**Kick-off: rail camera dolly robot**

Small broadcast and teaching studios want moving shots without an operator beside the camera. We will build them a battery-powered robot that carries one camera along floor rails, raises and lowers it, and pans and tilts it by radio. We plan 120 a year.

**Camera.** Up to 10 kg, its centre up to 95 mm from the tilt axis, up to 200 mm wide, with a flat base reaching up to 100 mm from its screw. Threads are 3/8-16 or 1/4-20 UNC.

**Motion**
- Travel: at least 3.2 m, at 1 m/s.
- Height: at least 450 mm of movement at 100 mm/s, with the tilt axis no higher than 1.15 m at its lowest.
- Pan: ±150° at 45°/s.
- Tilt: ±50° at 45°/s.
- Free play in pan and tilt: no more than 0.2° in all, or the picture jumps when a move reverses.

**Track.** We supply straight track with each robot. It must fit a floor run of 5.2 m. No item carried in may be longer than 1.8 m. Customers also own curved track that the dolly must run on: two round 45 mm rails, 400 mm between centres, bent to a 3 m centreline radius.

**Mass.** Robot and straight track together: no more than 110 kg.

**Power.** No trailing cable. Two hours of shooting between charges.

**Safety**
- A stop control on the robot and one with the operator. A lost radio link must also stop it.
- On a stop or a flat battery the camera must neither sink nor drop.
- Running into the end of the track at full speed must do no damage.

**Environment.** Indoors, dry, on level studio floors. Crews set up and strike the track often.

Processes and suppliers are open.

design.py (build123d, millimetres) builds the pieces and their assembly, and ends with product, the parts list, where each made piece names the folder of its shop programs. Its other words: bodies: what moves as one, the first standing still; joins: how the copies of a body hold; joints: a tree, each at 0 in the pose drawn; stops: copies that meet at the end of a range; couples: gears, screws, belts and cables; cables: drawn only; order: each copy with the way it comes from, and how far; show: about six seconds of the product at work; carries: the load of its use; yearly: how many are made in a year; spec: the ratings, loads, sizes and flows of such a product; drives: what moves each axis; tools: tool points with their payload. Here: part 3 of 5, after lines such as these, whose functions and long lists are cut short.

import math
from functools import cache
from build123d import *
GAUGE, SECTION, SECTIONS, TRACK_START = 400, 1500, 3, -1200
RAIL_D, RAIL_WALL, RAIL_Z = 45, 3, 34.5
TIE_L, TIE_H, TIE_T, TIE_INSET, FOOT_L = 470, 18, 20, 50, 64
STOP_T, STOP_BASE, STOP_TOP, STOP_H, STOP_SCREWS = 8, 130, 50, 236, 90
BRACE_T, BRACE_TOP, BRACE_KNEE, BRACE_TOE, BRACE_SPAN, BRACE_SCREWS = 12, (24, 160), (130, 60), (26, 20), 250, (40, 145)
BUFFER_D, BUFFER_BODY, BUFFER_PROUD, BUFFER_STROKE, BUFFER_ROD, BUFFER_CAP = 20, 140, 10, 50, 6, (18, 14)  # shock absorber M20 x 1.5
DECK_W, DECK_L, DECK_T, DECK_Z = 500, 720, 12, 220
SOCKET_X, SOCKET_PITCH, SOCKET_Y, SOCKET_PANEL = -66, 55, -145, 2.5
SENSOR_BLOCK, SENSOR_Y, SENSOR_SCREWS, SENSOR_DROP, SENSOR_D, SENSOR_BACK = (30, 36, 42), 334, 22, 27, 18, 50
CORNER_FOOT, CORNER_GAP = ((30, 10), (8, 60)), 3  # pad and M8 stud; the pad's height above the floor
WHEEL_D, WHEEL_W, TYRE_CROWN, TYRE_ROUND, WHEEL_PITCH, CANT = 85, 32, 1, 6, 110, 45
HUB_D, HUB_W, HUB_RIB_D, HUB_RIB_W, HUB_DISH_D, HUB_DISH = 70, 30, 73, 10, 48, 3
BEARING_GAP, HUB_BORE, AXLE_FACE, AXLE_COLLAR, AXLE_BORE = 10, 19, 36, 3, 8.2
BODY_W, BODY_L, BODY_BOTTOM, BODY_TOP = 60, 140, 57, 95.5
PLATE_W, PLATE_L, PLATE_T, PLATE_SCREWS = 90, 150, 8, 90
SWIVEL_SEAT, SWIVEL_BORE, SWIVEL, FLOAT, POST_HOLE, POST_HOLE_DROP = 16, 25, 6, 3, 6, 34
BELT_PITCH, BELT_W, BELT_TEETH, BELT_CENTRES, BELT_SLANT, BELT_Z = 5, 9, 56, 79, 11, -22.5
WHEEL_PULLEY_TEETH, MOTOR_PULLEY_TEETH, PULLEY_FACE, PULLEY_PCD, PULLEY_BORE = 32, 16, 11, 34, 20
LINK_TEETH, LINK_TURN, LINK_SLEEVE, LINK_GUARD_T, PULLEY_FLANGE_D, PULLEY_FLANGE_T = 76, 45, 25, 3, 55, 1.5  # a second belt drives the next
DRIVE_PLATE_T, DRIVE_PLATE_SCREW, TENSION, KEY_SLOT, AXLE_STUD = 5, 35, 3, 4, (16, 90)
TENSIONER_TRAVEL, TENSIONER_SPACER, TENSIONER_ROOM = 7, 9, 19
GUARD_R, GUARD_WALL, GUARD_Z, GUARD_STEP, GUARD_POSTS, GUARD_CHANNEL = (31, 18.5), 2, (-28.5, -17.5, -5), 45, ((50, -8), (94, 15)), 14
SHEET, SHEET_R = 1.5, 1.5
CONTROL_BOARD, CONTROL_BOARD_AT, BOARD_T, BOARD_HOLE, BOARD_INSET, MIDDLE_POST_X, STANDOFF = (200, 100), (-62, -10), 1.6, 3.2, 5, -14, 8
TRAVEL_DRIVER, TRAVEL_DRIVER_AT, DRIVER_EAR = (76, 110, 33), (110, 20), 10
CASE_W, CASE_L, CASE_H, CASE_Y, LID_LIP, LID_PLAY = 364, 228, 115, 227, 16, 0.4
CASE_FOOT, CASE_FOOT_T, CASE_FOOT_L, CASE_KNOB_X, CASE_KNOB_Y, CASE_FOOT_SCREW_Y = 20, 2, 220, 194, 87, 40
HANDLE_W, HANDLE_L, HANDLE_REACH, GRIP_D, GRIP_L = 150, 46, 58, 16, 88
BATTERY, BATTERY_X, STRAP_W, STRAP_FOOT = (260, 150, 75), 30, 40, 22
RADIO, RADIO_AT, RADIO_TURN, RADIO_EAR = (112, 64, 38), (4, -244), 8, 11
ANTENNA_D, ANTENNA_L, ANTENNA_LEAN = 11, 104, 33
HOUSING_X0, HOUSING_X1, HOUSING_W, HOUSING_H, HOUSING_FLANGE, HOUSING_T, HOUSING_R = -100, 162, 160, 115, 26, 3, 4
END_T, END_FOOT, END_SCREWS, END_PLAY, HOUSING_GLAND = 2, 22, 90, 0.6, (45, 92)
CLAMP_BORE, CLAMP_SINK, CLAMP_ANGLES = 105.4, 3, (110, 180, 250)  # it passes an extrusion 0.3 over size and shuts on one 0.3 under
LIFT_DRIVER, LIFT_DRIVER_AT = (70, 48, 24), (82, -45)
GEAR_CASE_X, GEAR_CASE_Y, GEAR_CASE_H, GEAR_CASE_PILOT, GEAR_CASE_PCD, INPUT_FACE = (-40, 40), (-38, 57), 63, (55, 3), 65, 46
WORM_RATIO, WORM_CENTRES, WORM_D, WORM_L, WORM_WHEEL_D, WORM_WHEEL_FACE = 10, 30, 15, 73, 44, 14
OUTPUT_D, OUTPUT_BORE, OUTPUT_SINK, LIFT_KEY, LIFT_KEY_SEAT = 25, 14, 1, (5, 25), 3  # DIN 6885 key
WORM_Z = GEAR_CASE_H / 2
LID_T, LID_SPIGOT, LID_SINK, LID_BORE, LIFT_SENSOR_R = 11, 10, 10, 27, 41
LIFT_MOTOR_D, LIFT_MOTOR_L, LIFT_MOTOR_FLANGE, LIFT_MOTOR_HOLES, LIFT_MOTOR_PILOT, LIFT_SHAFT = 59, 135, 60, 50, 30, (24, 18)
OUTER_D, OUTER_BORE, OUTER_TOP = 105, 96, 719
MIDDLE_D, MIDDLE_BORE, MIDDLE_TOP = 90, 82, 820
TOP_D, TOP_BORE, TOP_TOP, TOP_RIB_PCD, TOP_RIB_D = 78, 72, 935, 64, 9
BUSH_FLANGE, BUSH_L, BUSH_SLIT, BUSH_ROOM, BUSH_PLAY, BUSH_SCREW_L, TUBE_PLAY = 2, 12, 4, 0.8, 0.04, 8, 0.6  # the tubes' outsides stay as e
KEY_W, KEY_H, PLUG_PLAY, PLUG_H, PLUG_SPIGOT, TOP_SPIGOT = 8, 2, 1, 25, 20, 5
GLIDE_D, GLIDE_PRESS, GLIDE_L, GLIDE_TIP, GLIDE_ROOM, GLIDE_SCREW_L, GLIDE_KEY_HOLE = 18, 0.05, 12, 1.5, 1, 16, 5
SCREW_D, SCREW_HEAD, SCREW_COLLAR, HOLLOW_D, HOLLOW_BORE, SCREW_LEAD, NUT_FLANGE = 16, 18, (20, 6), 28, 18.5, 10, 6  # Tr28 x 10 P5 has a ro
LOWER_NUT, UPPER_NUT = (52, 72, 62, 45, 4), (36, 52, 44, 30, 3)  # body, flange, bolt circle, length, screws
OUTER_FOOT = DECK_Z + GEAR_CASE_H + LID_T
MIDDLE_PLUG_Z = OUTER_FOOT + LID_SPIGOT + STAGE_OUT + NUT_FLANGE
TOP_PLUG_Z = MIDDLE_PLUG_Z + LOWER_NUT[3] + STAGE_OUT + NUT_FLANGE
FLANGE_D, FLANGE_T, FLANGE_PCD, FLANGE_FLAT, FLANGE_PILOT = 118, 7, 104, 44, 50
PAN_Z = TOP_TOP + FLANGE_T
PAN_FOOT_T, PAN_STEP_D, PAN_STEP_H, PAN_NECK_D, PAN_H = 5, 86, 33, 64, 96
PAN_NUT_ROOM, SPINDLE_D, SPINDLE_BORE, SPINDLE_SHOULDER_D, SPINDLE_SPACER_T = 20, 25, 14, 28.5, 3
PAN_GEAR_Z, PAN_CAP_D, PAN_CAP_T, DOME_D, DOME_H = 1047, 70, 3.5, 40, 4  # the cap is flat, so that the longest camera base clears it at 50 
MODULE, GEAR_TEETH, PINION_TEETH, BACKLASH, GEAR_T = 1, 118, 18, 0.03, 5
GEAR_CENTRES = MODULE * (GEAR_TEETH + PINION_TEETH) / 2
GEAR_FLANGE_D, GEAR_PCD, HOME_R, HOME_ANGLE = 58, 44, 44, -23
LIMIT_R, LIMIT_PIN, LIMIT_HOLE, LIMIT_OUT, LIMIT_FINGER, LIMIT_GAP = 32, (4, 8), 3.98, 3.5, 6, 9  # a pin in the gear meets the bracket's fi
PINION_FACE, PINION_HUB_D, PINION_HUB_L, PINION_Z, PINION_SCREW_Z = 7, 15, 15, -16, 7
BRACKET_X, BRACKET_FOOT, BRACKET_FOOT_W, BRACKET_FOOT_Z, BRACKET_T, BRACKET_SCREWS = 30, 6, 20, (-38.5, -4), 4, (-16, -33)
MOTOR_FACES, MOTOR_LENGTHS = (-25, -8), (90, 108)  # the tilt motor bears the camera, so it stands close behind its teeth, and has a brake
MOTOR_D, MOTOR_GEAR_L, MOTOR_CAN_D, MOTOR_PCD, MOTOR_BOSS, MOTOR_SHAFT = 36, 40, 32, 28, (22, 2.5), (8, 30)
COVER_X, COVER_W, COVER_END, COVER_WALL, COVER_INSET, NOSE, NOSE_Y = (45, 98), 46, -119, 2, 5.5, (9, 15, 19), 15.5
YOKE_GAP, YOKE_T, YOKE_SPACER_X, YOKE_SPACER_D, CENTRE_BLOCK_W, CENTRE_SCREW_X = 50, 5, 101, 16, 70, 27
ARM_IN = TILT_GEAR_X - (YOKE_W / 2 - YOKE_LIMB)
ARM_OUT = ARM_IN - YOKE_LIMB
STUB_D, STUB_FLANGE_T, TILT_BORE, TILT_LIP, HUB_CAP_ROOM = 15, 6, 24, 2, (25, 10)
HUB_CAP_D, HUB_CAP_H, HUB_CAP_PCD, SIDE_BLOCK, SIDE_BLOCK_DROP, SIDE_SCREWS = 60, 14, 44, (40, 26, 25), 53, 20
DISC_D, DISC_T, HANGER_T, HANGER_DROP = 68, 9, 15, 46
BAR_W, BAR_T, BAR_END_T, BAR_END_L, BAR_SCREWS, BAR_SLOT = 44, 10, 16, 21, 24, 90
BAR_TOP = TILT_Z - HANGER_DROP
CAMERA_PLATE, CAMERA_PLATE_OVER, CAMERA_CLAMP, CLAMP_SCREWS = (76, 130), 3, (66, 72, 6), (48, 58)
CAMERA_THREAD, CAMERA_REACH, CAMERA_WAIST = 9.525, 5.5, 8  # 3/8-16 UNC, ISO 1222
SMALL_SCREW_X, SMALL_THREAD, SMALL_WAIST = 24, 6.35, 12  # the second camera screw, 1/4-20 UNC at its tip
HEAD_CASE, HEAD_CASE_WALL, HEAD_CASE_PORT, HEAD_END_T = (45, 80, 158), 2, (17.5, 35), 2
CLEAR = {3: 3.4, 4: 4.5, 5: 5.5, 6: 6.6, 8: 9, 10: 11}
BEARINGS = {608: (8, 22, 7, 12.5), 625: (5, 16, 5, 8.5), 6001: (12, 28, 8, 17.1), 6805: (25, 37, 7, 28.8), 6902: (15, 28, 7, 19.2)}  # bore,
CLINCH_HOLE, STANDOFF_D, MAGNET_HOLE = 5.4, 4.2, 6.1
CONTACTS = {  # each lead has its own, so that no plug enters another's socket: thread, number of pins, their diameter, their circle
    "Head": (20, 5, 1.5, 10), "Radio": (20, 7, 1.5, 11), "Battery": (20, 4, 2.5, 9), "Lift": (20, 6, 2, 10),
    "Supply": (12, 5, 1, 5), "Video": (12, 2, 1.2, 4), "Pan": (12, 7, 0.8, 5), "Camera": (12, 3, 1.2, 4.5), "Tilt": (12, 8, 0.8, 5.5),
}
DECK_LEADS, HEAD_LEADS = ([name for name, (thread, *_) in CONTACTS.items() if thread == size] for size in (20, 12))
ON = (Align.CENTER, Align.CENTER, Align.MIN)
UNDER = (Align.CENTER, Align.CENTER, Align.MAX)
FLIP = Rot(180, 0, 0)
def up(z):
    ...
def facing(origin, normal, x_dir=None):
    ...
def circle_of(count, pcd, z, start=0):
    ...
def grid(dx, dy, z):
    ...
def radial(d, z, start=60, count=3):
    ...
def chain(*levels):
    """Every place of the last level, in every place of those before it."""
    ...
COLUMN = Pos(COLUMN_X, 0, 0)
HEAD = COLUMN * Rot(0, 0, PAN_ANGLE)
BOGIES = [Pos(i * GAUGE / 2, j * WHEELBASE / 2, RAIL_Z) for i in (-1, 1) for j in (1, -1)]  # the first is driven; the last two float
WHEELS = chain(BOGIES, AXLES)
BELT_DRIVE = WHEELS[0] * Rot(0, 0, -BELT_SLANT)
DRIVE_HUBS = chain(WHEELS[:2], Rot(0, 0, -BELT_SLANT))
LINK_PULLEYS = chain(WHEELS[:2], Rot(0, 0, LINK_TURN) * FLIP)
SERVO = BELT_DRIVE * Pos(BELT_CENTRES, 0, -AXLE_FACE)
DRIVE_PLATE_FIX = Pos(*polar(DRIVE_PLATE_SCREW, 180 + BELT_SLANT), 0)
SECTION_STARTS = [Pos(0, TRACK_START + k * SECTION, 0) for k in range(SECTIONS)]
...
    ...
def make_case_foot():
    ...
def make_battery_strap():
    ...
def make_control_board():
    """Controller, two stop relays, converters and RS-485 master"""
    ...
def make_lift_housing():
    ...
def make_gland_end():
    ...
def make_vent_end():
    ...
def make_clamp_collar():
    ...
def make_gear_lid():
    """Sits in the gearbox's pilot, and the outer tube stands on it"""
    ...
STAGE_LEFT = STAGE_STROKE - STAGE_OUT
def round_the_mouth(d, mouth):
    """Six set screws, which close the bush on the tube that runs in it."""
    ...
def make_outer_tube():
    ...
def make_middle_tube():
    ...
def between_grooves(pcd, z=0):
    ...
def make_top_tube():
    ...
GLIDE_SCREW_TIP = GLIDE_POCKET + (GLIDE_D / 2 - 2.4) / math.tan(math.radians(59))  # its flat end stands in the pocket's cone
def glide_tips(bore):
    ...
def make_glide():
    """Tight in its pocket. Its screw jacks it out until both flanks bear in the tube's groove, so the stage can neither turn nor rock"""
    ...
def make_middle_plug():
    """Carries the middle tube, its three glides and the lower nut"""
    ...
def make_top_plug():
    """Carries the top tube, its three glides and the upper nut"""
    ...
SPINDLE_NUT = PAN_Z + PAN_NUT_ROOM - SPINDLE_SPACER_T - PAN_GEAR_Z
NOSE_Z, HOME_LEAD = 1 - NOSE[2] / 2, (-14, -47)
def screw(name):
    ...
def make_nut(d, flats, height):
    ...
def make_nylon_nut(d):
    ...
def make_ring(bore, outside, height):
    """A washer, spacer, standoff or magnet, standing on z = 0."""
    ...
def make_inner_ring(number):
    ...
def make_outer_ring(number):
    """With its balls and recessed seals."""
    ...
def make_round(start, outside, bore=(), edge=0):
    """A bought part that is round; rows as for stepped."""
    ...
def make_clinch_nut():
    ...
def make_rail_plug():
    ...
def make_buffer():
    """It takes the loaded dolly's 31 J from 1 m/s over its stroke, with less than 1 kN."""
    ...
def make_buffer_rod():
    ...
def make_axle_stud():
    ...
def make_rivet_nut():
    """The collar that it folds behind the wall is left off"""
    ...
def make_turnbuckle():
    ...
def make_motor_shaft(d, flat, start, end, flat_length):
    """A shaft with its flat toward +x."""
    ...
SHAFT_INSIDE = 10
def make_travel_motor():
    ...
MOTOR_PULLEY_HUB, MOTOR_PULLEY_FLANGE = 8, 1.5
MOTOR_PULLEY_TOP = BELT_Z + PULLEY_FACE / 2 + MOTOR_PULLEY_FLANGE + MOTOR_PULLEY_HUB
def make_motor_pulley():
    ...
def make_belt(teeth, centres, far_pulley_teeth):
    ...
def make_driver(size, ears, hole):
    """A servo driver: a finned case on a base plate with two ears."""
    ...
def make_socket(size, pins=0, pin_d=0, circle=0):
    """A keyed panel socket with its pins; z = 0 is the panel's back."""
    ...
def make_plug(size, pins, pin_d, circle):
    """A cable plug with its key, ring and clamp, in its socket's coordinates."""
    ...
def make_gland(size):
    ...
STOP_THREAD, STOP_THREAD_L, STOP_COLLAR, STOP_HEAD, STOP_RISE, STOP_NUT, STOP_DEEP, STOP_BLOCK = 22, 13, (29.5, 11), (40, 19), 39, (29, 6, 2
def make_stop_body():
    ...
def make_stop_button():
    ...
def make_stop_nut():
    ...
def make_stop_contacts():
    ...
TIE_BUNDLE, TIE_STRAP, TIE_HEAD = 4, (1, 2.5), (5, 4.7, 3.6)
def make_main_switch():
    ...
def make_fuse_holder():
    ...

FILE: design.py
def make_end_sensor():
    return make_round(-SENSOR_BACK, ((SENSOR_D, SENSOR_BLOCK[1] / 2),))


def make_corner_foot():
    return make_round(0, CORNER_FOOT, edge=0.5)


def make_home_sensor():
    return make_round(-28, ((5, 0),))


def make_case_knob():
    return make_round(-12, ((6, 0), (10, 4), (15, 10)))


CAMERA_SCREW_L = CAMERA_CLAMP[2] + BAR_T + CAMERA_PLATE_OVER + CAMERA_REACH


def make_camera_screw():
    """It hangs in the clamp's thread; turned on through, its waist runs free and it draws the camera down."""
    return make_round(-CAMERA_SCREW_L, ((CAMERA_THREAD, -CAMERA_WAIST), (7, 0), (18, 6)))


def make_small_camera_screw():
    """Its longer waist frees it from the clamp's thread before the finer tip reaches the camera."""
    return make_round(-CAMERA_SCREW_L, ((SMALL_THREAD, -SMALL_WAIST - CAMERA_CLAMP[2]), (CAMERA_THREAD, -SMALL_WAIST), (7, 0), (18, 6)))


@cache
def make_battery():
    with BuildPart() as battery:
        Box(*BATTERY, align=ON)
        fillet(battery.edges(), 4)
    return battery.part


HANDLE_PIVOT, HANDLE_RISE, HANDLE_ROD = 7, 3, 6


@cache
def make_handle_plate():
    with BuildPart() as plate:
        with BuildSketch():
            RectangleRounded(HANDLE_W, HANDLE_L, 6)
        extrude(amount=1.5)
        with BuildSketch(Plane.YZ), Locations((0, 1)):
            RectangleRounded(13, 11, 3, align=(Align.CENTER, Align.MIN))
        extrude(amount=GRIP_L / 2, both=True)
        with Locations(up(HANDLE_PIVOT)):
            Cylinder(HANDLE_ROD / 2 + 0.02, GRIP_L, rotation=(0, 90, 0), mode=Mode.SUBTRACT)
        with Locations(*chain(HANDLE_HOLES, up(1.5))):
            plain_hole(CLEAR[4], 1.5)
    return plate.part


@cache
def make_handle_bail():
    x = GRIP_L / 2 + 12
    with BuildPart() as bail:
        with BuildLine() as path:
            FilletPolyline((12, 0), (x, 0), (x, HANDLE_REACH), (-x, HANDLE_REACH), (-x, 0), (-12, 0), radius=9)
        with BuildSketch(Plane.YZ.offset(12)):
            Circle(HANDLE_ROD / 2)
        sweep(path=path.line)
    return bail.part


RADIO_PORTS = [Pos(-RADIO[0] / 2 + 10, y, RADIO[2]) for y in (-12, 12)]  # video, supply and data
ANTENNA = facing((-RADIO[0] / 2, -20, RADIO[2] - 12), (-1, 0, 0), (0, 0, 1))


@cache
def make_radio():
    w, l, h = RADIO
    with BuildPart() as radio:
        Box(w, l, h, align=ON)
        fillet(radio.edges().filter_by(Axis.X).group_by(Axis.Z)[-1], 5)
        Box(w, l + 2 * RADIO_EAR, 2, align=ON)
        with Locations((10, 0, h)), GridLocations(0, 8, 1, 6):
            Box(w - 34, 3, 1.5, align=UNDER, mode=Mode.SUBTRACT)
        with Locations(*grid(0, l, h / 2)), Locations(up(-7), up(0), up(7)):
            Box(w, 2, 3, mode=Mode.SUBTRACT)
        with Locations(*RADIO_PORTS):
            Cylinder(5, 7, align=ON)
        with Locations(ANTENNA):
            Cylinder(3.175, 6, align=ON)
        with Locations(*chain(RADIO_HOLES, up(2))):
            plain_hole(CLEAR[4], 2)
    return radio.part


@cache
def make_antenna():
    with BuildPart() as antenna:
        Cylinder(ANTENNA_D / 2, 18, align=ON)
        with Locations(up(18)):
            Sphere(ANTENNA_D / 2 + 1)
        with Locations(up(18) * Rot(0, 90 - ANTENNA_LEAN, 0)):
            Cone(ANTENNA_D / 2, ANTENNA_D / 2 - 1, ANTENNA_L, align=ON)
        Cylinder(3.175, 6, align=ON, mode=Mode.SUBTRACT)
    return antenna.part


def make_radio_jack():
    return make_round(0, ((16, 3), (10, 8), (15, 18)), ((0, 10), (9, 18)))


@cache
def make_lift_motor():
    with BuildPart() as motor:
        revolve(stepped(-LIFT_MOTOR_L, [(42, 12 - LIFT_MOTOR_L), (56, 40 - LIFT_MOTOR_L), (LIFT_MOTOR_D, -6), (LIFT_MOTOR_PILOT - 0.04, 2)], edge=1), Axis.Z)
        with BuildSketch():
            RectangleRounded(LIFT_MOTOR_FLANGE, LIFT_MOTOR_FLANGE, 5)
            with GridLocations(LIFT_MOTOR_HOLES, LIFT_MOTOR_HOLES, 2, 2):
                Circle(CLEAR[4] / 2, mode=Mode.SUBTRACT)
        extrude(amount=-6)
        with Locations(up(2)):
            plain_hole(8.04, SHAFT_INSIDE + 2)
    return motor.part


WORM_START = GEAR_CASE_PILOT[1]  # behind the motor's pilot
OUTPUT_ENDS = (OUTPUT_SINK, GEAR_CASE_H - OUTPUT_SINK)


@cache
def make_gear_case():
    """Sealed, and filled with oil for life; its bearings and seals are left out"""
    (x0, x1), (y0, y1) = GEAR_CASE_X, GEAR_CASE_Y
    with BuildPart() as case:
        with BuildSketch(), Locations(((x0 + x1) / 2, (y0 + y1) / 2)):
            RectangleRounded(x1 - x0, y1 - y0, 6)
        extrude(amount=GEAR_CASE_H)
        with BuildSketch(Plane(LIFT_MOTOR)):
            RectangleRounded(LIFT_MOTOR_FLANGE, LIFT_MOTOR_FLANGE, 5)
        extrude(amount=2 * (INPUT_FACE - x1))
        with Locations(up(GEAR_CASE_H), FLIP):
            seat(*GEAR_CASE_PILOT)
            plain_hole(OUTPUT_D + 0.04, WORM_Z)
            with PolarLocations(GEAR_CASE_PCD / 2, 4, 45):
                plain_hole(6, 11)
        with Locations(up(WORM_Z)):
            Cylinder(WORM_WHEEL_D / 2 + 1, WORM_WHEEL_FACE + 0.1, mode=Mode.SUBTRACT)
        with Locations(LIFT_MOTOR * FLIP):
            seat(LIFT_MOTOR_PILOT, WORM_START)
            plain_hole(WORM_D + 0.04, WORM_START + WORM_L + 0.05)
            with GridLocations(LIFT_MOTOR_HOLES, LIFT_MOTOR_HOLES, 2, 2):
                plain_hole(4, 8)
    return case.part


@cache
def make_worm():
    """Hardened and ground, with a D bore for the motor's shaft, in the motor's coordinates; its thread is left out"""
    length, flat = LIFT_SHAFT
    with BuildPart() as worm:
        revolve(stepped(WORM_START, [(WORM_D, WORM_START + WORM_L)], [(8.02, length + 0.1), (0, WORM_START + WORM_L)]), Axis.Z)
        with Locations((3.01, 0, length + 0.1)):
            Box(2, 6, flat, align=(Align.MIN, Align.CENTER, Align.MAX))
    return worm.part


@cache
def make_worm_wheel():
    """A bronze wheel on a hollow shaft with a keyway; its throat and teeth are left out"""
    low, high = OUTPUT_ENDS
    with BuildPart() as wheel:
        revolve(stepped(low, [(OUTPUT_D, WORM_Z - WORM_WHEEL_FACE / 2), (WORM_WHEEL_D, WORM_Z + WORM_WHEEL_FACE / 2), (OUTPUT_D, high)], [(OUTPUT_BORE, high)]), Axis.Z)
        with Locations(LIFT_KEY_AT):
            Box(2 * GEAR_CASE_H, LIFT_KEY[0] + 0.02, LIFT_KEY[0] + 0.3, align=ON, mode=Mode.SUBTRACT)
    return wheel.part


@cache
def make_lift_key():
    with BuildPart() as key:
        with BuildSketch():
            SlotOverall(LIFT_KEY[1], LIFT_KEY[0])
        extrude(amount=LIFT_KEY[0])
    return key.part


HOLLOW_FOOT, HOLLOW_KEY, SCREW_STOP, THRUST_D, THRUST_T = MIDDLE_PLUG_Z + 19, 20, 5, 38, 8
SCREW_FOOT, SCREW_FOOT_TAP = up(DECK_Z + OUTPUT_SINK + 0.2) * FLIP, 17


@cache
def make_inner_screw():
    """Its collar stands on the gearbox's hollow shaft, and its keyed end is bolted in from below."""
    shoulder, stop = DECK_Z + OUTPUT_ENDS[1], HOLLOW_FOOT + HOLLOW_KEY + STAGE_LEFT
    with BuildPart() as inner:
        revolve(stepped(SCREW_FOOT.position.Z, [(OUTPUT_BORE - 0.02, shoulder), (SCREW_COLLAR[0], shoulder + SCREW_COLLAR[1]), (SCREW_D, stop), (SCREW_HEAD, stop + SCREW_STOP)]), Axis.Z)
        with Locations(up(DECK_Z) * LIFT_KEY_AT):
            add(make_lift_key(), mode=Mode.SUBTRACT)
        with Locations(SCREW_FOOT):
            plain_hole(6, SCREW_FOOT_TAP)
    return inner.part


def make_hollow_screw():
    stop = TOP_PLUG_Z + UPPER_NUT[3] + STAGE_LEFT
    return make_round(HOLLOW_FOOT, ((THRUST_D, HOLLOW_FOOT + THRUST_T), (HOLLOW_D, stop), (HOLLOW_D + 6, stop + SCREW_STOP)), ((SCREW_D + 0.1, HOLLOW_FOOT + HOLLOW_KEY), (HOLLOW_BORE, stop + SCREW_STOP)))


@cache
def make_lead_nut(size, bore):
    body, flange, pcd, length, screws = size
    with BuildPart() as nut:
        revolve(stepped(-NUT_FLANGE, [(flange, 0), (body, length)], bore), Axis.Z)
        with Locations(*chain(between_grooves(pcd, -NUT_FLANGE), FLIP)):
            sunk_hole(screws, NUT_FLANGE)
    return nut.part


def make_lower_nut():
    """Holds the hollow screw's thrust bearing."""
    floor = HOLLOW_FOOT - MIDDLE_PLUG_Z
    return make_lead_nut(LOWER_NUT, ((SCREW_D + 0.1, floor), (THRUST_D + 0.1, floor + THRUST_T + 0.05), (HOLLOW_D + 0.1, LOWER_NUT[3])))


def make_upper_nut():
    return make_lead_nut(UPPER_NUT, ((HOLLOW_D + 0.1, UPPER_NUT[3]),))


@cache
def make_spindle_nut():
    with BuildPart() as nut:
        revolve(half_section((12.5, 0), (17, 0), (19, 1.2), (19, 9), (12.5, 9)), Axis.Z)
        with PolarLocations(19, 4):
            Box(4, 5, 9, align=ON, mode=Mode.SUBTRACT)
    return nut.part


@cache
def make_head_motor(length):
    """z = 0 is its face; a brake lengthens its can."""
    with BuildPart() as motor:
        revolve(stepped(-length, [(MOTOR_CAN_D, -MOTOR_GEAR_L), (MOTOR_D, 0), MOTOR_BOSS], [(0, -SHAFT_INSIDE), (MOTOR_SHAFT[0] + 0.04, MOTOR_BOSS[1])]), Axis.Z)
        with Locations(*MOTOR_HOLES):
            plain_hole(3, 7)
    return motor.part


def make_head_motor_shaft():
    d, length = MOTOR_SHAFT
    return make_motor_shaft(d, d - 1, -SHAFT_INSIDE, length, 18)


def make_limit_pin():
    return make_round(0, (LIMIT_PIN,), edge=0.4)


LENS_PLUG_D, LENS_PLUG_X, LENS_CLIP_T = 11, 14, 1


def make_lens_plug():
    return make_round(-22, ((7, -12), (LENS_PLUG_D, 26), (8, 56)))


@cache
def make_lens_clip():
    """A P-clip under a yoke screw."""
    r = LENS_PLUG_D / 2
    with BuildPart() as clip:
        with BuildSketch(Plane.XZ):
            with Locations((LENS_PLUG_X, r + LENS_CLIP_T)):
                Circle(r + LENS_CLIP_T)
            with Locations((-7, 0)):
                Rectangle(LENS_PLUG_X + 5, 2 * LENS_CLIP_T, align=(Align.MIN, Align.MIN))
            with Locations((LENS_PLUG_X, r + LENS_CLIP_T)):
                Circle(r, mode=Mode.SUBTRACT)
        extrude(amount=6.5, both=True)
        with Locations(up(2 * LENS_CLIP_T)):
            plain_hole(CLEAR[6], 2 * LENS_CLIP_T)
    return clip.part


# ---------------------------------------------------------------- where every copy stands

ALONG_TRACK = Rot(-90, 0, 0)
ON_EDGE = Pos(0, TIE_T / 2, 0) * Rot(90, 0, 0)
RAIL_AXES = grid(GAUGE, 0, RAIL_Z)
WHEEL_SEATS = [up(BEARING_GAP / 2), up(-BEARING_GAP / 2) * FLIP]
SWIVEL_SEATS = [up(BODY_TOP - SWIVEL_SEAT), up(BODY_TOP - SWIVEL_SEAT / 2)]
TURNBUCKLES = chain(SECTION_STARTS[1:], up(TIE_H))
BRACES = chain(END_STOPS, facing((-BRACE_T / 2, 0, 0), (1, 0, 0), (0, 0, -1)))
BRACE_TIES = [Pos(0, TRACK_START + TIE_INSET + BRACE_SPAN, 0), Pos(0, TRACK_END - TIE_INSET - BRACE_SPAN, 0)]
BUFFERS = chain(END_STOPS, Pos(0, BUFFER_Z, 0) * FLIP)
LINK_GUARD = WHEELS[1] * Pos(WHEEL_PITCH / 2, 0)
TENSIONER = LINK_GUARD * Pos(0, TENSIONER_Y, LINK_GUARD_TOP - LINK_GUARD_T - TENSIONER_SPACER - 2 * BEARINGS[625][2])
MOTOR_PULLEY = BELT_DRIVE * Pos(BELT_CENTRES, 0, 0)
PULLEY_END = up(BELT_Z - PULLEY_FACE / 2) * FLIP
HANDLE = CASE * up(CASE_H)
BAIL = HANDLE * up(HANDLE_PIVOT) * Rot(HANDLE_RISE, 0, 0)
CHARGE_SOCKET = CASE * CASE_PANEL[3] * up(-SHEET)
CLAMP = COLUMN * up(DECK_Z + HOUSING_H)
GEAR_LID = GEAR_CASE * up(GEAR_CASE_H)
MIDDLE_PLUG, TOP_PLUG = COLUMN * up(MIDDLE_PLUG_Z), COLUMN * up(TOP_PLUG_Z)
GLIDES = chain(MIDDLE_PLUG, glide_tips(OUTER_BORE)) + chain(TOP_PLUG, glide_tips(MIDDLE_BORE))
PAN_HOUSING, SPINDLE = COLUMN * up(PAN_Z), HEAD * up(PAN_GEAR_Z)
PAN_SEATS = chain(PAN_HOUSING, [up(PAN_NUT_ROOM), up(PAN_H) * FLIP])
TILT_SEATS = chain(ARMS, [up(ARM_IN - TILT_LIP) * FLIP, up(ARM_OUT)])
YOKE_PLATES = chain(HEAD, YOKE_SIDES)
CRADLE = HEAD * up(BAR_TOP)
CAMERA_CLAMP_AT = CRADLE * up(-BAR_T) * FLIP
SIDE_BLOCKS = chain(ARMS, Pos(0, -SIDE_BLOCK_DROP, ARM_OUT) * FLIP)
HEAD_SOCKET_PLACES = chain(HEAD_ENDS[1], HEAD_SOCKET_HOLES)
LENS_CLIP = YOKE_PLATES[1] * YOKE_BIG_HOLES[3]
LENS_PLUG = LENS_CLIP * Pos(LENS_PLUG_X, 0, LENS_PLUG_D / 2 + LENS_CLIP_T) * Rot(-90, 0, 0)
HEAD_BOARD_PLACE = HEAD_CASE_AT * HEAD_BOARD_AT
CONTROL_BOARD_PLACE = BOX * Pos(*CONTROL_BOARD_AT, STANDOFF)

PLACES = {
    # track
    "Rail": chain(SECTION_STARTS, RAIL_AXES),
    "Tie": chain(chain(SECTION_STARTS, [Pos(0, y, 0) for y in RAIL_FIXINGS[::2]]) + BRACE_TIES, ON_EDGE),
    "Rail foot": chain(SECTION_STARTS, Pos(0, SECTION / 2, 0), grid(GAUGE, 0, 0), ON_EDGE),
    "Rail rivet nut": chain(SECTION_STARTS, [Pos(0, y, -RAIL_D / 2) for y in RAIL_FIXINGS], RAIL_AXES, FLIP),
    "Rail screw": chain(SECTION_STARTS, [Pos(0, y, 0) for y in RAIL_FIXINGS], grid(GAUGE, 0, 0), FLIP),
    "Joiner": chain(SECTION_STARTS[1:], RAIL_AXES, ALONG_TRACK),
    "Rail plug": chain(Pos(0, TRACK_START, 0), RAIL_AXES, ALONG_TRACK * FLIP) + chain(Pos(0, TRACK_END, 0), RAIL_AXES, ALONG_TRACK),
    "Turnbuckle": TURNBUCKLES,
    "Turnbuckle screw": chain(TURNBUCKLES, grid(0, 2 * TIE_INSET, 5)),
    "End stop": END_STOPS,
    "End stop screw": chain(END_STOPS, STOP_HOLES + BRACE_HOLES),
    "Stop brace": BRACES,
    "Brace screw": chain(BRACES, BRACE_TOE_HOLE),
    "Buffer": BUFFERS,
    "Buffer rod": BUFFERS,
    "Buffer nut": chain(BUFFERS, [Location(), up(-STOP_T) * FLIP]),
    # bogies
    "Bogie body": BOGIES[:2],
    "Float body": BOGIES[2:],
    "Bogie plate": chain(BOGIES, up(BODY_TOP)),
    "Bogie plate screw": chain(BOGIES, grid(0, PLATE_SCREWS, BODY_TOP + PLATE_T)),
    "Swivel bearing outer": chain(BOGIES[:2], SWIVEL_SEATS),
    "Swivel bearing inner": chain(BOGIES[:2], SWIVEL_SEATS),
    "Swivel spacer": BOGIES[:2],
    "Float bush": BOGIES[2:],
    "Post": BOGIES,
    "Swivel washer": chain(BOGIES[:2], SWIVEL_SEATS[0] * FLIP) + chain(BOGIES[2:], SWIVEL_SEATS[0] * up(0.2) * FLIP),
    "Swivel screw": chain(BOGIES[:2], SWIVEL_SEATS[0] * up(-1.6) * FLIP) + chain(BOGIES[2:], SWIVEL_SEATS[0] * up(-1.4) * FLIP),
    "Post screw": chain(BOGIES, up(DECK_Z - RAIL_Z)),
    "Drive hub": DRIVE_HUBS,
    "Wheel hub": WHEELS[2:],
    "Tyre": WHEELS,
    "Wheel bearing outer": chain(WHEELS, WHEEL_SEATS),
    "Wheel bearing inner": chain(WHEELS, WHEEL_SEATS),
    "Bearing spacer": chain(WHEELS, up(-BEARING_GAP / 2)),
    "Drive spacer": WHEELS[:1],
    "Axle spacer": WHEELS[1:],
    "Link sleeve": chain(WHEELS[:2], up(HUB_W / 2 - HUB_DISH)),
    "Axle collar": chain(WHEELS[2:], up(HUB_W / 2 - HUB_DISH)),
    "Drive axle stud": chain(WHEELS[:2], up(-AXLE_FACE)),
    "Drive axle nut": chain(WHEELS[:2], up(LINK_GUARD_TOP)),
    "Axle bolt": chain(WHEELS[2:], up(HUB_W / 2 - HUB_DISH + AXLE_COLLAR)),
    # travel drive
    "Drive plate": [BELT_DRIVE * up(-AXLE_FACE)],
    "Drive plate screw": [BELT_DRIVE * DRIVE_PLATE_FIX * up(DRIVE_PLATE_T - AXLE_FACE)],
    "Travel motor": [SERVO],
    "Travel motor shaft": [SERVO],
    "Travel motor screw": chain(SERVO, SERVO_HOLES, up(DRIVE_PLATE_T)),
    "Motor pulley": [MOTOR_PULLEY],
    "Motor pulley set screw": chain(MOTOR_PULLEY, radial(16, MOTOR_PULLEY_TOP - MOTOR_PULLEY_HUB / 2, 0, 1)),
    "Wheel pulley": [BELT_DRIVE, *LINK_PULLEYS],
    "Pulley flange": chain(LINK_PULLEYS, PULLEY_END),

    "Wheel pulley screw": chain(BELT_DRIVE * PULLEY_END, circle_of(3, PULLEY_PCD, 0)) + chain(LINK_PULLEYS, PULLEY_END, circle_of(3, PULLEY_PCD, PULLEY_FLANGE_T)),
    "Belt": [BELT_DRIVE],
    "Link belt": [WHEELS[1] * FLIP],
    "Link guard": [LINK_GUARD],
    "Tensioner bearing outer": chain(TENSIONER, [up(0), up(BEARINGS[625][2])]),
    "Tensioner bearing inner": chain(TENSIONER, [up(0), up(BEARINGS[625][2])]),
    "Tensioner spacer": [TENSIONER * up(2 * BEARINGS[625][2])],
    "Tensioner screw": [TENSIONER * FLIP],
    "Tensioner washer": [LINK_GUARD * Pos(0, TENSIONER_Y, LINK_GUARD_TOP)],
    "Tensioner nut": [LINK_GUARD * Pos(0, TENSIONER_Y, LINK_GUARD_TOP + 1)],
    "Belt guard": [BELT_DRIVE],
    "Belt guard screw": chain(BELT_DRIVE, [Pos(*post, GUARD_Z[2]) for post in GUARD_POSTS]),
    # deck and control box
    "Deck": [Location()],
    **{f"{lead} lead {half}": [at] for half in ("socket", "plug") for lead, at in zip(DECK_LEADS, DECK_SOCKETS)},
    "Deck socket nut": chain(DECK_SOCKETS, up(SOCKET_PANEL)),
    "Sensor block": SENSOR_BLOCKS,
    "Sensor block screw": chain(SENSOR_BLOCKS, grid(0, SENSOR_SCREWS, DECK_T)),
    "End sensor": chain(SENSOR_BLOCKS, up(-SENSOR_DROP) * ALONG_TRACK),
    "End sensor nut": chain(SENSOR_BLOCKS, Pos(0, -SENSOR_BLOCK[1] / 2, -SENSOR_DROP) * ALONG_TRACK * FLIP),
    "Corner arm": CORNERS,
    "Corner arm screw": chain(CORNERS, CORNER_HOLES, up(DECK_T)),
    "Corner foot": chain(CORNERS, CORNER_FOOT_AT),
    "Corner foot nut": chain(CORNERS, CORNER_NUTS),
    "Control box": [BOX],
    "Control box screw": chain(BOX, BOX_SCREWS, FLIP),
    "Box clinch nut": chain(BOX * BOX_HATCH, HATCH_HOLES, up(-SHEET) * FLIP),
    "Box hatch": [BOX * BOX_HATCH],
    "Hatch screw": chain(BOX * BOX_HATCH, HATCH_HOLES, up(SHEET)),
    "Box gland": chain(BOX, BOX_GLANDS),
    "Box gland nut": chain(BOX, BOX_GLANDS, up(-SHEET) * FLIP),
    "Control board standoff": chain(BOX, BOX_STANDOFFS),
    "Control board": [CONTROL_BOARD_PLACE],
    "Control board screw": chain(BOX, BOX_STANDOFFS, up(STANDOFF + BOARD_T)),
    "Travel driver": [BOX * Pos(*TRAVEL_DRIVER_AT, SHEET)],
    "Travel driver screw": chain(BOX * Pos(*TRAVEL_DRIVER_AT), TRAVEL_DRIVER_HOLES, FLIP),
    "Radio": [RADIO_PLACE],
    "Radio jack": chain(RADIO_PLACE, [facing((RADIO[0] / 2, y, RADIO[2] / 2), (1, 0, 0)) for y in (-18, 14)]),
    "Antenna": [RADIO_PLACE * ANTENNA],
    "Radio screw": chain(RADIO_PLACE, RADIO_HOLES, up(2)),
    # battery case
    "Battery case": [CASE],
    "Case clinch nut": chain(CASE, LID_SCREWS + chain(CASE_FEET, CASE_FOOT_SCREWS), up(-SHEET) * FLIP),
    "Case foot": chain(CASE, CASE_FEET),
    "Case foot screw": chain(CASE, CASE_FEET, CASE_FOOT_SCREWS, up(CASE_FOOT_T)),
    "Case knob": chain(CASE, CASE_FEET, CASE_KNOBS),
    "Battery": [CASE * Pos(BATTERY_X, 0, SHEET)],
    "Strap standoff": chain(CASE * Pos(BATTERY_X, 0), STRAP_HOLES),
    "Battery strap": [CASE * Pos(BATTERY_X, 0)],
    "Strap screw": chain(CASE * Pos(BATTERY_X, 0, STANDOFF + SHEET), STRAP_HOLES),
    "Stop body": [CASE * CASE_PANEL[0]],
    "Stop button": [CASE * CASE_PANEL[0]],
    "Stop nut": [CASE * CASE_PANEL[0] * up(STOP_NUT[2] - SHEET)],
    "Stop contacts": [CASE * CASE_PANEL[0]],
    "Main switch": [CASE * CASE_PANEL[1]],
    "Fuse holder": [CASE * CASE_PANEL[2]],
    "Charge socket": [CHARGE_SOCKET],
    "Case panel nut": [CASE * CASE_PANEL[1], CASE * CASE_PANEL[2] * up(-SHEET) * FLIP, CASE * CASE_PANEL[3]],
    "Case gland": [CASE * CASE_GLAND],
    "Case gland nut": [CASE * CASE_GLAND * up(-SHEET) * FLIP],
    "Case lid": [HANDLE * FLIP],
    "Lid screw": chain(CASE, LID_SCREWS, up(SHEET + LID_PLAY)),
    "Handle plate": [HANDLE],
    "Handle bail": [BAIL],
    "Handle grip": [BAIL * Pos(-GRIP_L / 2, HANDLE_REACH, 0) * Rot(0, 90, 0)],
    "Handle screw": chain(HANDLE, HANDLE_HOLES, up(1.5)),
    "Handle nut": chain(HANDLE, HANDLE_HOLES, up(-SHEET) * FLIP),
    # lift housing and gear
    "Lift housing": [up(DECK_Z)],
    "Housing screw": chain(up(DECK_Z), HOUSING_SCREWS),
    "Gland end": HOUSING_ENDS[:1],
    "Vent end": HOUSING_ENDS[1:],
    "Housing end screw": chain(HOUSING_ENDS, END_HOLES),
    "Housing gland": [HOUSING_ENDS[0] * END_GLAND],
    "Housing gland nut": [HOUSING_ENDS[0] * END_GLAND * up(-END_T) * FLIP],
    "Lift driver": [Pos(*LIFT_DRIVER_AT, DECK_Z)],
    "Lift driver screw": chain(Pos(*LIFT_DRIVER_AT, DECK_Z + 2), LIFT_DRIVER_HOLES),
    "Clamp collar": [CLAMP],
    "Clamp collar screw": chain(CLAMP * up(-HOUSING_T), CLAMP_FIXINGS),
    "Clamp bolt": chain(CLAMP, CLAMP_BOLTS, up(-CLAMP_SINK)),
    "Gear case": [GEAR_CASE],
    "Gear case screw": chain(GEAR_CASE * up(-DECK_T), GEAR_CASE_SCREWS),
    "Gear lid": [GEAR_LID],
    "Gear lid screw": chain(GEAR_LID, circle_of(4, GEAR_CASE_PCD, LID_T + LID_SPIGOT - LID_SINK, 45)),
    "Lift motor": [GEAR_CASE * LIFT_MOTOR],
    "Lift motor shaft": [GEAR_CASE * LIFT_MOTOR],
    "Lift motor screw": chain(GEAR_CASE * LIFT_MOTOR * FLIP, grid(LIFT_MOTOR_HOLES, LIFT_MOTOR_HOLES, 6)),
    "Worm": [GEAR_CASE * LIFT_MOTOR],
    "Worm wheel": [GEAR_CASE],
    "Lift key": [GEAR_CASE * LIFT_KEY_AT],
    "Lead screw washer": [GEAR_CASE * up(OUTPUT_SINK) * FLIP],
    "Lead screw bolt": [GEAR_CASE * up(OUTPUT_SINK - 1.6) * FLIP],
    "Lift home sensor": [GEAR_LID * LIFT_SENSOR * up(LID_T + LID_SPIGOT + NUT_FLANGE - 2)],
    "Lift sensor nut": [GEAR_LID * LIFT_SENSOR * up(LID_T + LID_SPIGOT)],
    # column
    "Inner screw": [COLUMN],
    "Lower nut": [MIDDLE_PLUG],
    "Hollow screw": [COLUMN],
    "Upper nut": [TOP_PLUG],
    "Lower nut screw": chain(MIDDLE_PLUG, between_grooves(LOWER_NUT[2], -NUT_FLANGE), FLIP),
    "Upper nut screw": chain(TOP_PLUG, between_grooves(UPPER_NUT[2], -NUT_FLANGE), FLIP),
    "Middle plug": [MIDDLE_PLUG],
    "Top plug": [TOP_PLUG],
    "Top plug screw": chain(TOP_PLUG, between_grooves(TOP_RIB_PCD), FLIP),
    "Glide": GLIDES,
    "Glide screw": chain(GLIDES, up(GLIDE_SCREW_L - GLIDE_SCREW_TIP)),
    "Outer tube": [COLUMN * up(OUTER_FOOT)],
    "Outer tube screw": chain(COLUMN * up(OUTER_FOOT), radial(OUTER_D, LID_SPIGOT / 2)),
    "Middle tube": [MIDDLE_PLUG * up(PLUG_H)],
    "Middle tube screw": chain(MIDDLE_PLUG * up(PLUG_H), radial(MIDDLE_D, PLUG_SPIGOT / 2)),
    "Top tube": [TOP_PLUG * up(PLUG_H)],
    "Outer bush": [COLUMN * up(OUTER_TOP)],
    "Outer collar": [COLUMN * up(OUTER_TOP)],
    "Middle bush": [COLUMN * up(MIDDLE_TOP)],
    "Middle collar": [COLUMN * up(MIDDLE_TOP)],
    "Collar set screw": chain(COLUMN, [at for bore, mouth in ((OUTER_BORE, OUTER_TOP), (MIDDLE_BORE, MIDDLE_TOP)) for at in round_the_mouth(bore - BUSH_ROOM + 2 * BUSH_SCREW_L, mouth)]),
    "Top flange": [COLUMN * up(TOP_TOP)],
    "Top flange screw": chain(PAN_HOUSING, between_grooves(TOP_RIB_PCD)),
    "Magnet": [MIDDLE_PLUG * LIFT_SENSOR, *chain(GEARS, HOME)],
    # pan unit and head drives
    "Pan housing": [PAN_HOUSING],
    "Head bolt": chain(PAN_HOUSING, circle_of(4, FLANGE_PCD, PAN_FOOT_T, 45)),
    "Head nut": chain(PAN_HOUSING, circle_of(4, FLANGE_PCD, -FLANGE_T, 45), FLIP),
    "Pan bearing outer": PAN_SEATS,
    "Pan bearing inner": PAN_SEATS,
    "Pan spindle": [SPINDLE],
    "Spindle spacer": [SPINDLE * up(SPINDLE_NUT)],
    "Spindle nut": [SPINDLE * up(SPINDLE_NUT) * FLIP],
    "Head gear": GEARS,
    "Limit pin": [at for gear, holes in zip(GEARS, LIMIT_HOLES) for at in chain(gear, holes, up(-LIMIT_OUT))],
    "Pinion": PINION_SEATS,
    "Pinion set screw": chain(PINION_SEATS, radial(PINION_HUB_D - 1, PINION_SCREW_Z, 0, 1)),
    "Motor bracket": HEAD_DRIVES[:1],
    "Tilt bracket": HEAD_DRIVES[1:],
    "Pan bracket screw": chain(PAN_DRIVE, BRACKET_HOLES, up(BRACKET_FOOT)),
    "Tilt bracket screw": chain(ARMS[0], BRACKET_HOLES, up(BRACKET_FOOT)),
    "Head motor": [MOTOR_SEATS[0] * Pos(GEAR_CENTRES, 0)],
    "Tilt motor": [MOTOR_SEATS[1] * Pos(GEAR_CENTRES, 0)],
    "Head motor shaft": [PINIONS[0] * up(MOTOR_FACES[0])],
    "Tilt motor shaft": [PINIONS[1] * up(MOTOR_FACES[1])],
    "Head motor screw": chain(MOTOR_SEATS, Pos(GEAR_CENTRES, 0, BRACKET_T), MOTOR_HOLES),
    "Motor cover": HEAD_DRIVES[:1],
    "Tilt cover": HEAD_DRIVES[1:],
    "Cover screw": chain(MOTOR_SEATS, COVER_HOLES, up(BRACKET_T)),
    "Lead tie": chain(MOTOR_SEATS, facing((COVER_X[1] + NOSE[0] - COVER_WALL - TIE_HEAD[1] / 2, NOSE_Y, NOSE_Z), (0, 0, -1), (0, 1, 0))),
    "Head home sensor": chain(HEAD_DRIVES, HOME * up(-1.5)),
    "Head sensor nut": chain(MOTOR_SEATS, HOME * Rot(0, 0, 30) * FLIP),
    # yoke and cradle
    "Centre block": [SPINDLE * up(GEAR_T)],
    "Pan gear screw": chain(SPINDLE, circle_of(4, GEAR_PCD, GEAR_T + CENTRE_BLOCK_H - 5.5, 45)),
    "Pan cap": [SPINDLE * up(GEAR_T + CENTRE_BLOCK_H)],
    "Pan cap screw": [SPINDLE * up(GEAR_T + CENTRE_BLOCK_H + PAN_CAP_T)],
    "Yoke plate": YOKE_PLATES,
    "Yoke spacer": chain(YOKE_PLATES[0], [Pos(i * YOKE_SPACER_X, YOKE_MIDDLE, -YOKE_GAP) for i in (-1, 1)]),
    "Yoke screw": chain(YOKE_PLATES, YOKE_BIG_HOLES)[:-1] + [LENS_CLIP * up(2 * LENS_CLIP_T)],
    "Hub block screw": chain(YOKE_PLATES, YOKE_HUB_HOLES)[:-2],
    "Centre block screw": chain(YOKE_PLATES, YOKE_CENTRE_HOLES),
    "Hub block": ARMS,
    "Tilt sleeve": ARMS,
    "Tilt bearing outer": TILT_SEATS,
    "Tilt bearing inner": TILT_SEATS,
    "Stub sleeve": ARMS,
    "Tilt stub": ARMS,
    "Stub washer": chain(ARMS, up(ARM_OUT) * FLIP),
    "Stub screw": chain(ARMS, up(ARM_OUT - 1.6) * FLIP),
    "Hub cap": chain(ARMS, up(ARM_OUT) * FLIP),
    "Hub cap screw": chain(ARMS, up(ARM_OUT) * FLIP, circle_of(3, HUB_CAP_PCD, HUB_CAP_H - 4, -90)),
    "Idler disc": ARMS[1:],
    "Hanger": chain(ARMS, up(GEAR_T)),
    "Hub disc": chain(ARMS, up(GEAR_T + HANGER_T)),
    "Hub disc screw": chain(ARMS, circle_of(4, GEAR_PCD, GEAR_T + HANGER_T + DISC_T, 45)),
    "Cradle bar": [CRADLE],
    "Cradle screw": chain(CRADLE, BAR_HOLES, up(5.5 - BAR_END_T) * FLIP),
    "Camera plate": [CRADLE],
    "Camera clamp": [CAMERA_CLAMP_AT],
    "Camera clamp screw": chain(CAMERA_CLAMP_AT, grid(*CLAMP_SCREWS, CAMERA_CLAMP[2])),
    "Small camera screw": [CAMERA_CLAMP_AT * Pos(SMALL_SCREW_X, 0, CAMERA_CLAMP[2] + SMALL_WAIST)],
    "Camera screw": [CAMERA_CLAMP_AT * up(CAMERA_CLAMP[2] + CAMERA_WAIST)],
    "Side block": SIDE_BLOCKS,
    "Side block screw": chain([SIDE_BLOCKS[0] * up(HEAD_CASE_WALL), SIDE_BLOCKS[1]], grid(SIDE_SCREWS, 0, SIDE_BLOCK[2])),
    "Lens clip": [LENS_CLIP],
    "Lens plug": [LENS_PLUG],
    # head case
    "Head case back": [HEAD_CASE_AT],
    "Head case front": [HEAD_CASE_AT * Rot(0, 0, 180)],
    "Head case top": HEAD_ENDS[:1],
    "Socket plate": HEAD_ENDS[1:],
    "Head case screw": chain(HEAD_ENDS, grid(2 * HEAD_CASE_PORT[0], 2 * HEAD_CASE_PORT[1], HEAD_END_T)),
    "Head board standoff": chain(HEAD_BOARD_PLACE, HEAD_BOARD_HOLES, up(-STANDOFF)),
    "Head board": [HEAD_BOARD_PLACE],
    "Head board screw": chain(HEAD_BOARD_PLACE, HEAD_BOARD_HOLES, up(BOARD_T)),
    **{f"{lead} lead {half}": [at] for half in ("socket", "plug") for lead, at in zip(HEAD_LEADS, HEAD_SOCKET_PLACES)},
    "Head socket nut": chain(HEAD_SOCKET_PLACES, up(HEAD_END_T)),
}

if __name__ == "__main__":
    assembly = Compound(children=[
        *[at * make_rail() for at in PLACES["Rail"]],  # Rail
        *[at * make_tie() for at in PLACES["Tie"]],  # Tie
        *[at * make_rail_foot() for at in PLACES["Rail foot"]],  # Rail foot
        *[at * make_rivet_nut() for at in PLACES["Rail rivet nut"]],  # Rail rivet nut
        *[at * screw("Rail screw") for at in PLACES["Rail screw"]],  # Rail screw
        *[at * make_joiner() for at in PLACES["Joiner"]],  # Joiner
        *[at * make_rail_plug() for at in PLACES["Rail plug"]],  # Rail plug
        *[at * make_turnbuckle() for at in PLACES["Turnbuckle"]],  # Turnbuckle
        *[at * screw("Turnbuckle screw") for at in PLACES["Turnbuckle screw"]],  # Turnbuckle screw
        *[at * make_end_stop() for at in PLACES["End stop"]],  # End stop
        *[at * screw("End stop screw") for at in PLACES["End stop screw"]],  # End stop screw
        *[at * make_stop_brace() for at in PLACES["Stop brace"]],  # Stop brace
        *[at * screw("Brace screw") for at in PLACES["Brace screw"]],  # Brace screw
        *[at * make_buffer() for at in PLACES["Buffer"]],  # Buffer
        *[at * make_buffer_rod() for at in PLACES["Buffer rod"]],  # Buffer rod
        *[at * make_nut(BUFFER_D, 26, 6) for at in PLACES["Buffer nut"]],  # Buffer nut
        *[at * make_bogie_body() for at in PLACES["Bogie body"]],  # Bogie body
        *[at * make_float_body() for at in PLACES["Float body"]],  # Float body
        *[at * make_bogie_plate() for at in PLACES["Bogie plate"]],  # Bogie plate
        *[at * screw("Bogie plate screw") for at in PLACES["Bogie plate screw"]],  # Bogie plate screw
        *[at * make_outer_ring(6001) for at in PLACES["Swivel bearing outer"]],  # Swivel bearing outer
        *[at * make_inner_ring(6001) for at in PLACES["Swivel bearing inner"]],  # Swivel bearing inner
        *[at * make_swivel_spacer() for at in PLACES["Swivel spacer"]],  # Swivel spacer
        *[at * make_float_bush() for at in PLACES["Float bush"]],  # Float bush
        *[at * make_post() for at in PLACES["Post"]],  # Post
        *[at * make_ring(6.4, 18, 1.6) for at in PLACES["Swivel washer"]],  # Swivel washer
        *[at * screw("Swivel screw") for at in PLACES["Swivel screw"]],  # Swivel screw
        *[at * screw("Post screw") for at in PLACES["Post screw"]],  # Post screw
        *[at * make_drive_hub() for at in PLACES["Drive hub"]],  # Drive hub
        *[at * make_wheel_hub() for at in PLACES["Wheel hub"]],  # Wheel hub
        *[at * make_tyre() for at in PLACES["Tyre"]],  # Tyre
        *[at * make_outer_ring(608) for at in PLACES["Wheel bearing outer"]],  # Wheel bearing outer
        *[at * make_inner_ring(608) for at in PLACES["Wheel bearing inner"]],  # Wheel bearing inner
        *[at * make_ring(8.2, 12, BEARING_GAP) for at in PLACES["Bearing spacer"]],  # Bearing spacer
        *[at * make_drive_spacer() for at in PLACES["Drive spacer"]],  # Drive spacer
        *[at * make_axle_spacer() for at in PLACES["Axle spacer"]],  # Axle spacer
        *[at * make_ring(8.2, 12, LINK_SLEEVE) for at in PLACES["Link sleeve"]],  # Link sleeve
        *[at * make_ring(8.2, 12, AXLE_COLLAR) for at in PLACES["Axle collar"]],  # Axle collar
        *[at * make_axle_stud() for at in PLACES["Drive axle stud"]],  # Drive axle stud
        *[at * make_nylon_nut(8) for at in PLACES["Drive axle nut"]],  # Drive axle nut
        *[at * screw("Axle bolt") for at in PLACES["Axle bolt"]],  # Axle bolt
        *[at * make_drive_plate() for at in PLACES["Drive plate"]],  # Drive plate
        *[at * screw("Drive plate screw") for at in PLACES["Drive plate screw"]],  # Drive plate screw
        *[at * make_travel_motor() for at in PLACES["Travel motor"]],  # Travel motor
        *[at * make_motor_shaft(8, 7, -SHAFT_INSIDE, AXLE_FACE + MOTOR_PULLEY_TOP, 20) for at in PLACES["Travel motor shaft"]],  # Travel motor shaft
        *[at * screw("Travel motor screw") for at in PLACES["Travel motor screw"]],  # Travel motor screw
        *[at * make_motor_pulley() for at in PLACES["Motor pulley"]],  # Motor pulley
        *[at * screw("Motor pulley set screw") for at in PLACES["Motor pulley set screw"]],  # Motor pulley set screw
        *[at * make_wheel_pulley() for at in PLACES["Wheel pulley"]],  # Wheel pulley
        *[at * make_pulley_flange() for at in PLACES["Pulley flange"]],  # Pulley flange
        *[at * screw("Wheel pulley screw") for at in PLACES["Wheel pulley screw"]],  # Wheel pulley screw
        *[at * make_belt(BELT_TEETH, BELT_CENTRES, MOTOR_PULLEY_TEETH) for at in PLACES["Belt"]],  # Belt
        *[at * make_belt(LINK_TEETH, WHEEL_PITCH, WHEEL_PULLEY_TEETH) for at in PLACES["Link belt"]],  # Link belt
        *[at * make_link_guard() for at in PLACES["Link guard"]],  # Link guard
        *[at * make_outer_ring(625) for at in PLACES["Tensioner bearing outer"]],  # Tensioner bearing outer
        *[at * make_inner_ring(625) for at in PLACES["Tensioner bearing inner"]],  # Tensioner bearing inner
        *[at * make_ring(5.2, 8, TENSIONER_SPACER) for at in PLACES["Tensioner spacer"]],  # Tensioner spacer
        *[at * screw("Tensioner screw") for at in PLACES["Tensioner screw"]],  # Tensioner screw
        *[at * make_ring(5.3, 10, 1) for at in PLACES["Tensioner washer"]],  # Tensioner washer
        *[at * make_nylon_nut(5) for at in PLACES["Tensioner nut"]],  # Tensioner nut
        *[at * make_belt_guard() for at in PLACES["Belt guard"]],  # Belt guard
        *[at * screw("Belt guard screw") for at in PLACES["Belt guard screw"]],  # Belt guard screw
        *[at * make_deck() for at in PLACES["Deck"]],  # Deck
        *[at * make_socket(*CONTACTS["Head"]) for at in PLACES["Head lead socket"]],  # Head lead socket
        *[at * make_socket(*CONTACTS["Radio"]) for at in PLACES["Radio lead socket"]],  # Radio lead socket
        *[at * make_socket(*CONTACTS["Battery"]) for at in PLACES["Battery lead socket"]],  # Battery lead socket
        *[at * make_socket(*CONTACTS["Lift"]) for at in PLACES["Lift lead socket"]],  # Lift lead socket
        *[at * make_nut(20, 23, 2) for at in PLACES["Deck socket nut"]],  # Deck socket nut
        *[at * make_plug(*CONTACTS["Head"]) for at in PLACES["Head lead plug"]],  # Head lead plug
        *[at * make_plug(*CONTACTS["Radio"]) for at in PLACES["Radio lead plug"]],  # Radio lead plug
        *[at * make_plug(*CONTACTS["Battery"]) for at in PLACES["Battery lead plug"]],  # Battery lead plug
        *[at * make_plug(*CONTACTS["Lift"]) for at in PLACES["Lift lead plug"]],  # Lift lead plug
        *[at * make_sensor_block() for at in PLACES["Sensor block"]],  # Sensor block
        *[at * screw("Sensor block screw") for at in PLACES["Sensor block screw"]],  # Sensor block screw
        *[at * make_end_sensor() for at in PLACES["End sensor"]],  # End sensor
        *[at * make_nut(SENSOR_D, 24, 4) for at in PLACES["End sensor nut"]],  # End sensor nut
        *[at * make_corner_arm() for at in PLACES["Corner arm"]],  # Corner arm
        *[at * screw("Corner arm screw") for at in PLACES["Corner arm screw"]],  # Corner arm screw
        *[at * make_corner_foot() for at in PLACES["Corner foot"]],  # Corner foot
        *[at * make_nut(8, 13, 4) for at in PLACES["Corner foot nut"]],  # Corner foot nut
        *[at * make_control_box() for at in PLACES["Control box"]],  # Control box
        *[at * screw("Control box screw") for at in PLACES["Control box screw"]],  # Control box screw
        *[at * make_clinch_nut() for at in PLACES["Box clinch nut"]],  # Box clinch nut
        *[at * make_box_hatch() for at in PLACES["Box hatch"]],  # Box hatch
        *[at * screw("Hatch screw") for at in PLACES["Hatch screw"]],  # Hatch screw
        *[at * make_gland(12) for at in PLACES["Box gland"]],  # Box gland
        *[at * make_nut(12, 15, 2.8) for at in PLACES["Box gland nut"]],  # Box gland nut
        *[at * make_ring(3, STANDOFF_D, STANDOFF) for at in PLACES["Control board standoff"]],  # Control board standoff
        *[at * make_control_board() for at in PLACES["Control board"]],  # Control board
        *[at * screw("Control board screw") for at in PLACES["Control board screw"]],  # Control board screw
        *[at * make_driver(TRAVEL_DRIVER, 5, 4) for at in PLACES["Travel driver"]],  # Travel driver
        *[at * screw("Travel driver screw") for at in PLACES["Travel driver screw"]],  # Travel driver screw
        *[at * make_radio() for at in PLACES["Radio"]],  # Radio
        *[at * make_radio_jack() for at in PLACES["Radio jack"]],  # Radio jack
        *[at * make_antenna() for at in PLACES["Antenna"]],  # Antenna
        *[at * screw("Radio screw") for at in PLACES["Radio screw"]],  # Radio screw
        *[at * make_battery_case() for at in PLACES["Battery case"]],  # Battery case
        *[at * make_clinch_nut() for at in PLACES["Case clinch nut"]],  # Case clinch nut
        *[at * make_case_foot() for at in PLACES["Case foot"]],  # Case foot
        *[at * screw("Case foot screw") for at in PLACES["Case foot screw"]],  # Case foot screw
        *[at * make_case_knob() for at in PLACES["Case knob"]],  # Case knob
        *[at * make_battery() for at in PLACES["Battery"]],  # Battery
        *[at * make_ring(3, STANDOFF_D, STANDOFF) for at in PLACES["Strap standoff"]],  # Strap standoff
        *[at * make_battery_strap() for at in PLACES["Battery strap"]],  # Battery strap
        *[at * screw("Strap screw") for at in PLACES["Strap screw"]],  # Strap screw
        *[at * make_stop_body() for at in PLACES["Stop body"]],  # Stop body
        *[at * make_stop_button() for at in PLACES["Stop button"]],  # Stop button
        *[at * make_stop_nut() for at in PLACES["Stop nut"]],  # Stop nut
        *[at * make_stop_contacts() for at in PLACES["Stop contacts"]],  # Stop contacts
        *[at * make_main_switch() for at in PLACES["Main switch"]],  # Main switch
        *[at * make_fuse_holder() for at in PLACES["Fuse holder"]],  # Fuse holder
        *[at * make_socket(12) for at in PLACES["Charge socket"]],  # Charge socket
        *[at * make_nut(12, 15, 2.5) for at in PLACES["Case panel nut"]],  # Case panel nut
        *[at * make_gland(16) for at in PLACES["Case gland"]],  # Case gland
        *[at * make_nut(16, 19, 2.8) for at in PLACES["Case gland nut"]],  # Case gland nut
        *[at * make_case_lid() for at in PLACES["Case lid"]],  # Case lid
        *[at * screw("Lid screw") for at in PLACES["Lid screw"]],  # Lid screw
        *[at * make_handle_plate() for at in PLACES["Handle plate"]],  # Handle plate
        *[at * make_handle_bail() for at in PLACES["Handle bail"]],  # Handle bail
        *[at * make_ring(HANDLE_ROD, GRIP_D, GRIP_L) for at in PLACES["Handle grip"]],  # Handle grip
        *[at * screw("Handle screw") for at in PLACES["Handle screw"]],  # Handle screw
        *[at * make_nylon_nut(4) for at in PLACES["Handle nut"]],  # Handle nut
        *[at * make_lift_housing() for at in PLACES["Lift housing"]],  # Lift housing
        *[at * screw("Housing screw") for at in PLACES["Housing screw"]],  # Housing screw
        *[at * make_gland_end() for at in PLACES["Gland end"]],  # Gland end
        *[at * make_vent_end() for at in PLACES["Vent end"]],  # Vent end
        *[at * screw("Housing end screw") for at in PLACES["Housing end screw"]],  # Housing end screw
        *[at * make_gland(12) for at in PLACES["Housing gland"]],  # Housing gland
        *[at * make_nut(12, 15, 2.8) for at in PLACES["Housing gland nut"]],  # Housing gland nut
        *[at * make_driver(LIFT_DRIVER, 2, CLEAR[4]) for at in PLACES["Lift driver"]],  # Lift driver
        *[at * screw("Lift driver screw") for at in PLACES["Lift driver screw"]],  # Lift driver screw
        *[at * make_clamp_collar() for at in PLACES["Clamp collar"]],  # Clamp collar
        *[at * screw("Clamp collar screw") for at in PLACES["Clamp collar screw"]],  # Clamp collar screw
        *[at * screw("Clamp bolt") for at in PLACES["Clamp bolt"]],  # Clamp bolt

        *[at * make_gear_case() for at in PLACES["Gear case"]],  # Gear case
        *[at * screw("Gear case screw") for at in PLACES["Gear case screw"]],  # Gear case screw
        *[at * make_gear_lid() for at in PLACES["Gear lid"]],  # Gear lid
        *[at * screw("Gear lid screw") for at in PLACES["Gear lid screw"]],  # Gear lid screw
        *[at * make_lift_motor() for at in PLACES["Lift motor"]],  # Lift motor
        *[at * make_motor_shaft(8, 7, -SHAFT_INSIDE, *LIFT_SHAFT) for at in PLACES["Lift motor shaft"]],  # Lift motor shaft
        *[at * screw("Lift motor screw") for at in PLACES["Lift motor screw"]],  # Lift motor screw
        *[at * make_worm() for at in PLACES["Worm"]],  # Worm
        *[at * make_worm_wheel() for at in PLACES["Worm wheel"]],  # Worm wheel
        *[at * make_lift_key() for at in PLACES["Lift key"]],  # Lift key
        *[at * make_ring(6.4, 18, 1.6) for at in PLACES["Lead screw washer"]],  # Lead screw washer
        *[at * screw("Lead screw bolt") for at in PLACES["Lead screw bolt"]],  # Lead screw bolt
        *[at * make_home_sensor() for at in PLACES["Lift home sensor"]],  # Lift home sensor
        *[at * make_nut(5, 7, 2.5) for at in PLACES["Lift sensor nut"]],  # Lift sensor nut
        *[at * make_inner_screw() for at in PLACES["Inner screw"]],  # Inner screw
        *[at * make_lower_nut() for at in PLACES["Lower nut"]],  # Lower nut
        *[at * make_hollow_screw() for at in PLACES["Hollow screw"]],  # Hollow screw
        *[at * make_upper_nut() for at in PLACES["Upper nut"]],  # Upper nut
        *[at * screw("Lower nut screw") for at in PLACES["Lower nut screw"]],  # Lower nut screw
        *[at * screw("Upper nut screw") for at in PLACES["Upper nut screw"]],  # Upper nut screw
        *[at * make_middle_plug() for at in PLACES["Middle plug"]],  # Middle plug
        *[at * make_top_plug() for at in PLACES["Top plug"]],  # Top plug
        *[at * screw("Top plug screw") for at in PLACES["Top plug screw"]],  # Top plug screw
        *[at * make_glide() for at in PLACES["Glide"]],  # Glide
        *[at * screw("Glide screw") for at in PLACES["Glide screw"]],  # Glide screw
        *[at * make_outer_tube() for at in PLACES["Outer tube"]],  # Outer tube
        *[at * screw("Outer tube screw") for at in PLACES["Outer tube screw"]],  # Outer tube screw
        *[at * make_middle_tube() for at in PLACES["Middle tube"]],  # Middle tube
        *[at * screw("Middle tube screw") for at in PLACES["Middle tube screw"]],  # Middle tube screw
        *[at * make_top_tube() for at in PLACES["Top tube"]],  # Top tube
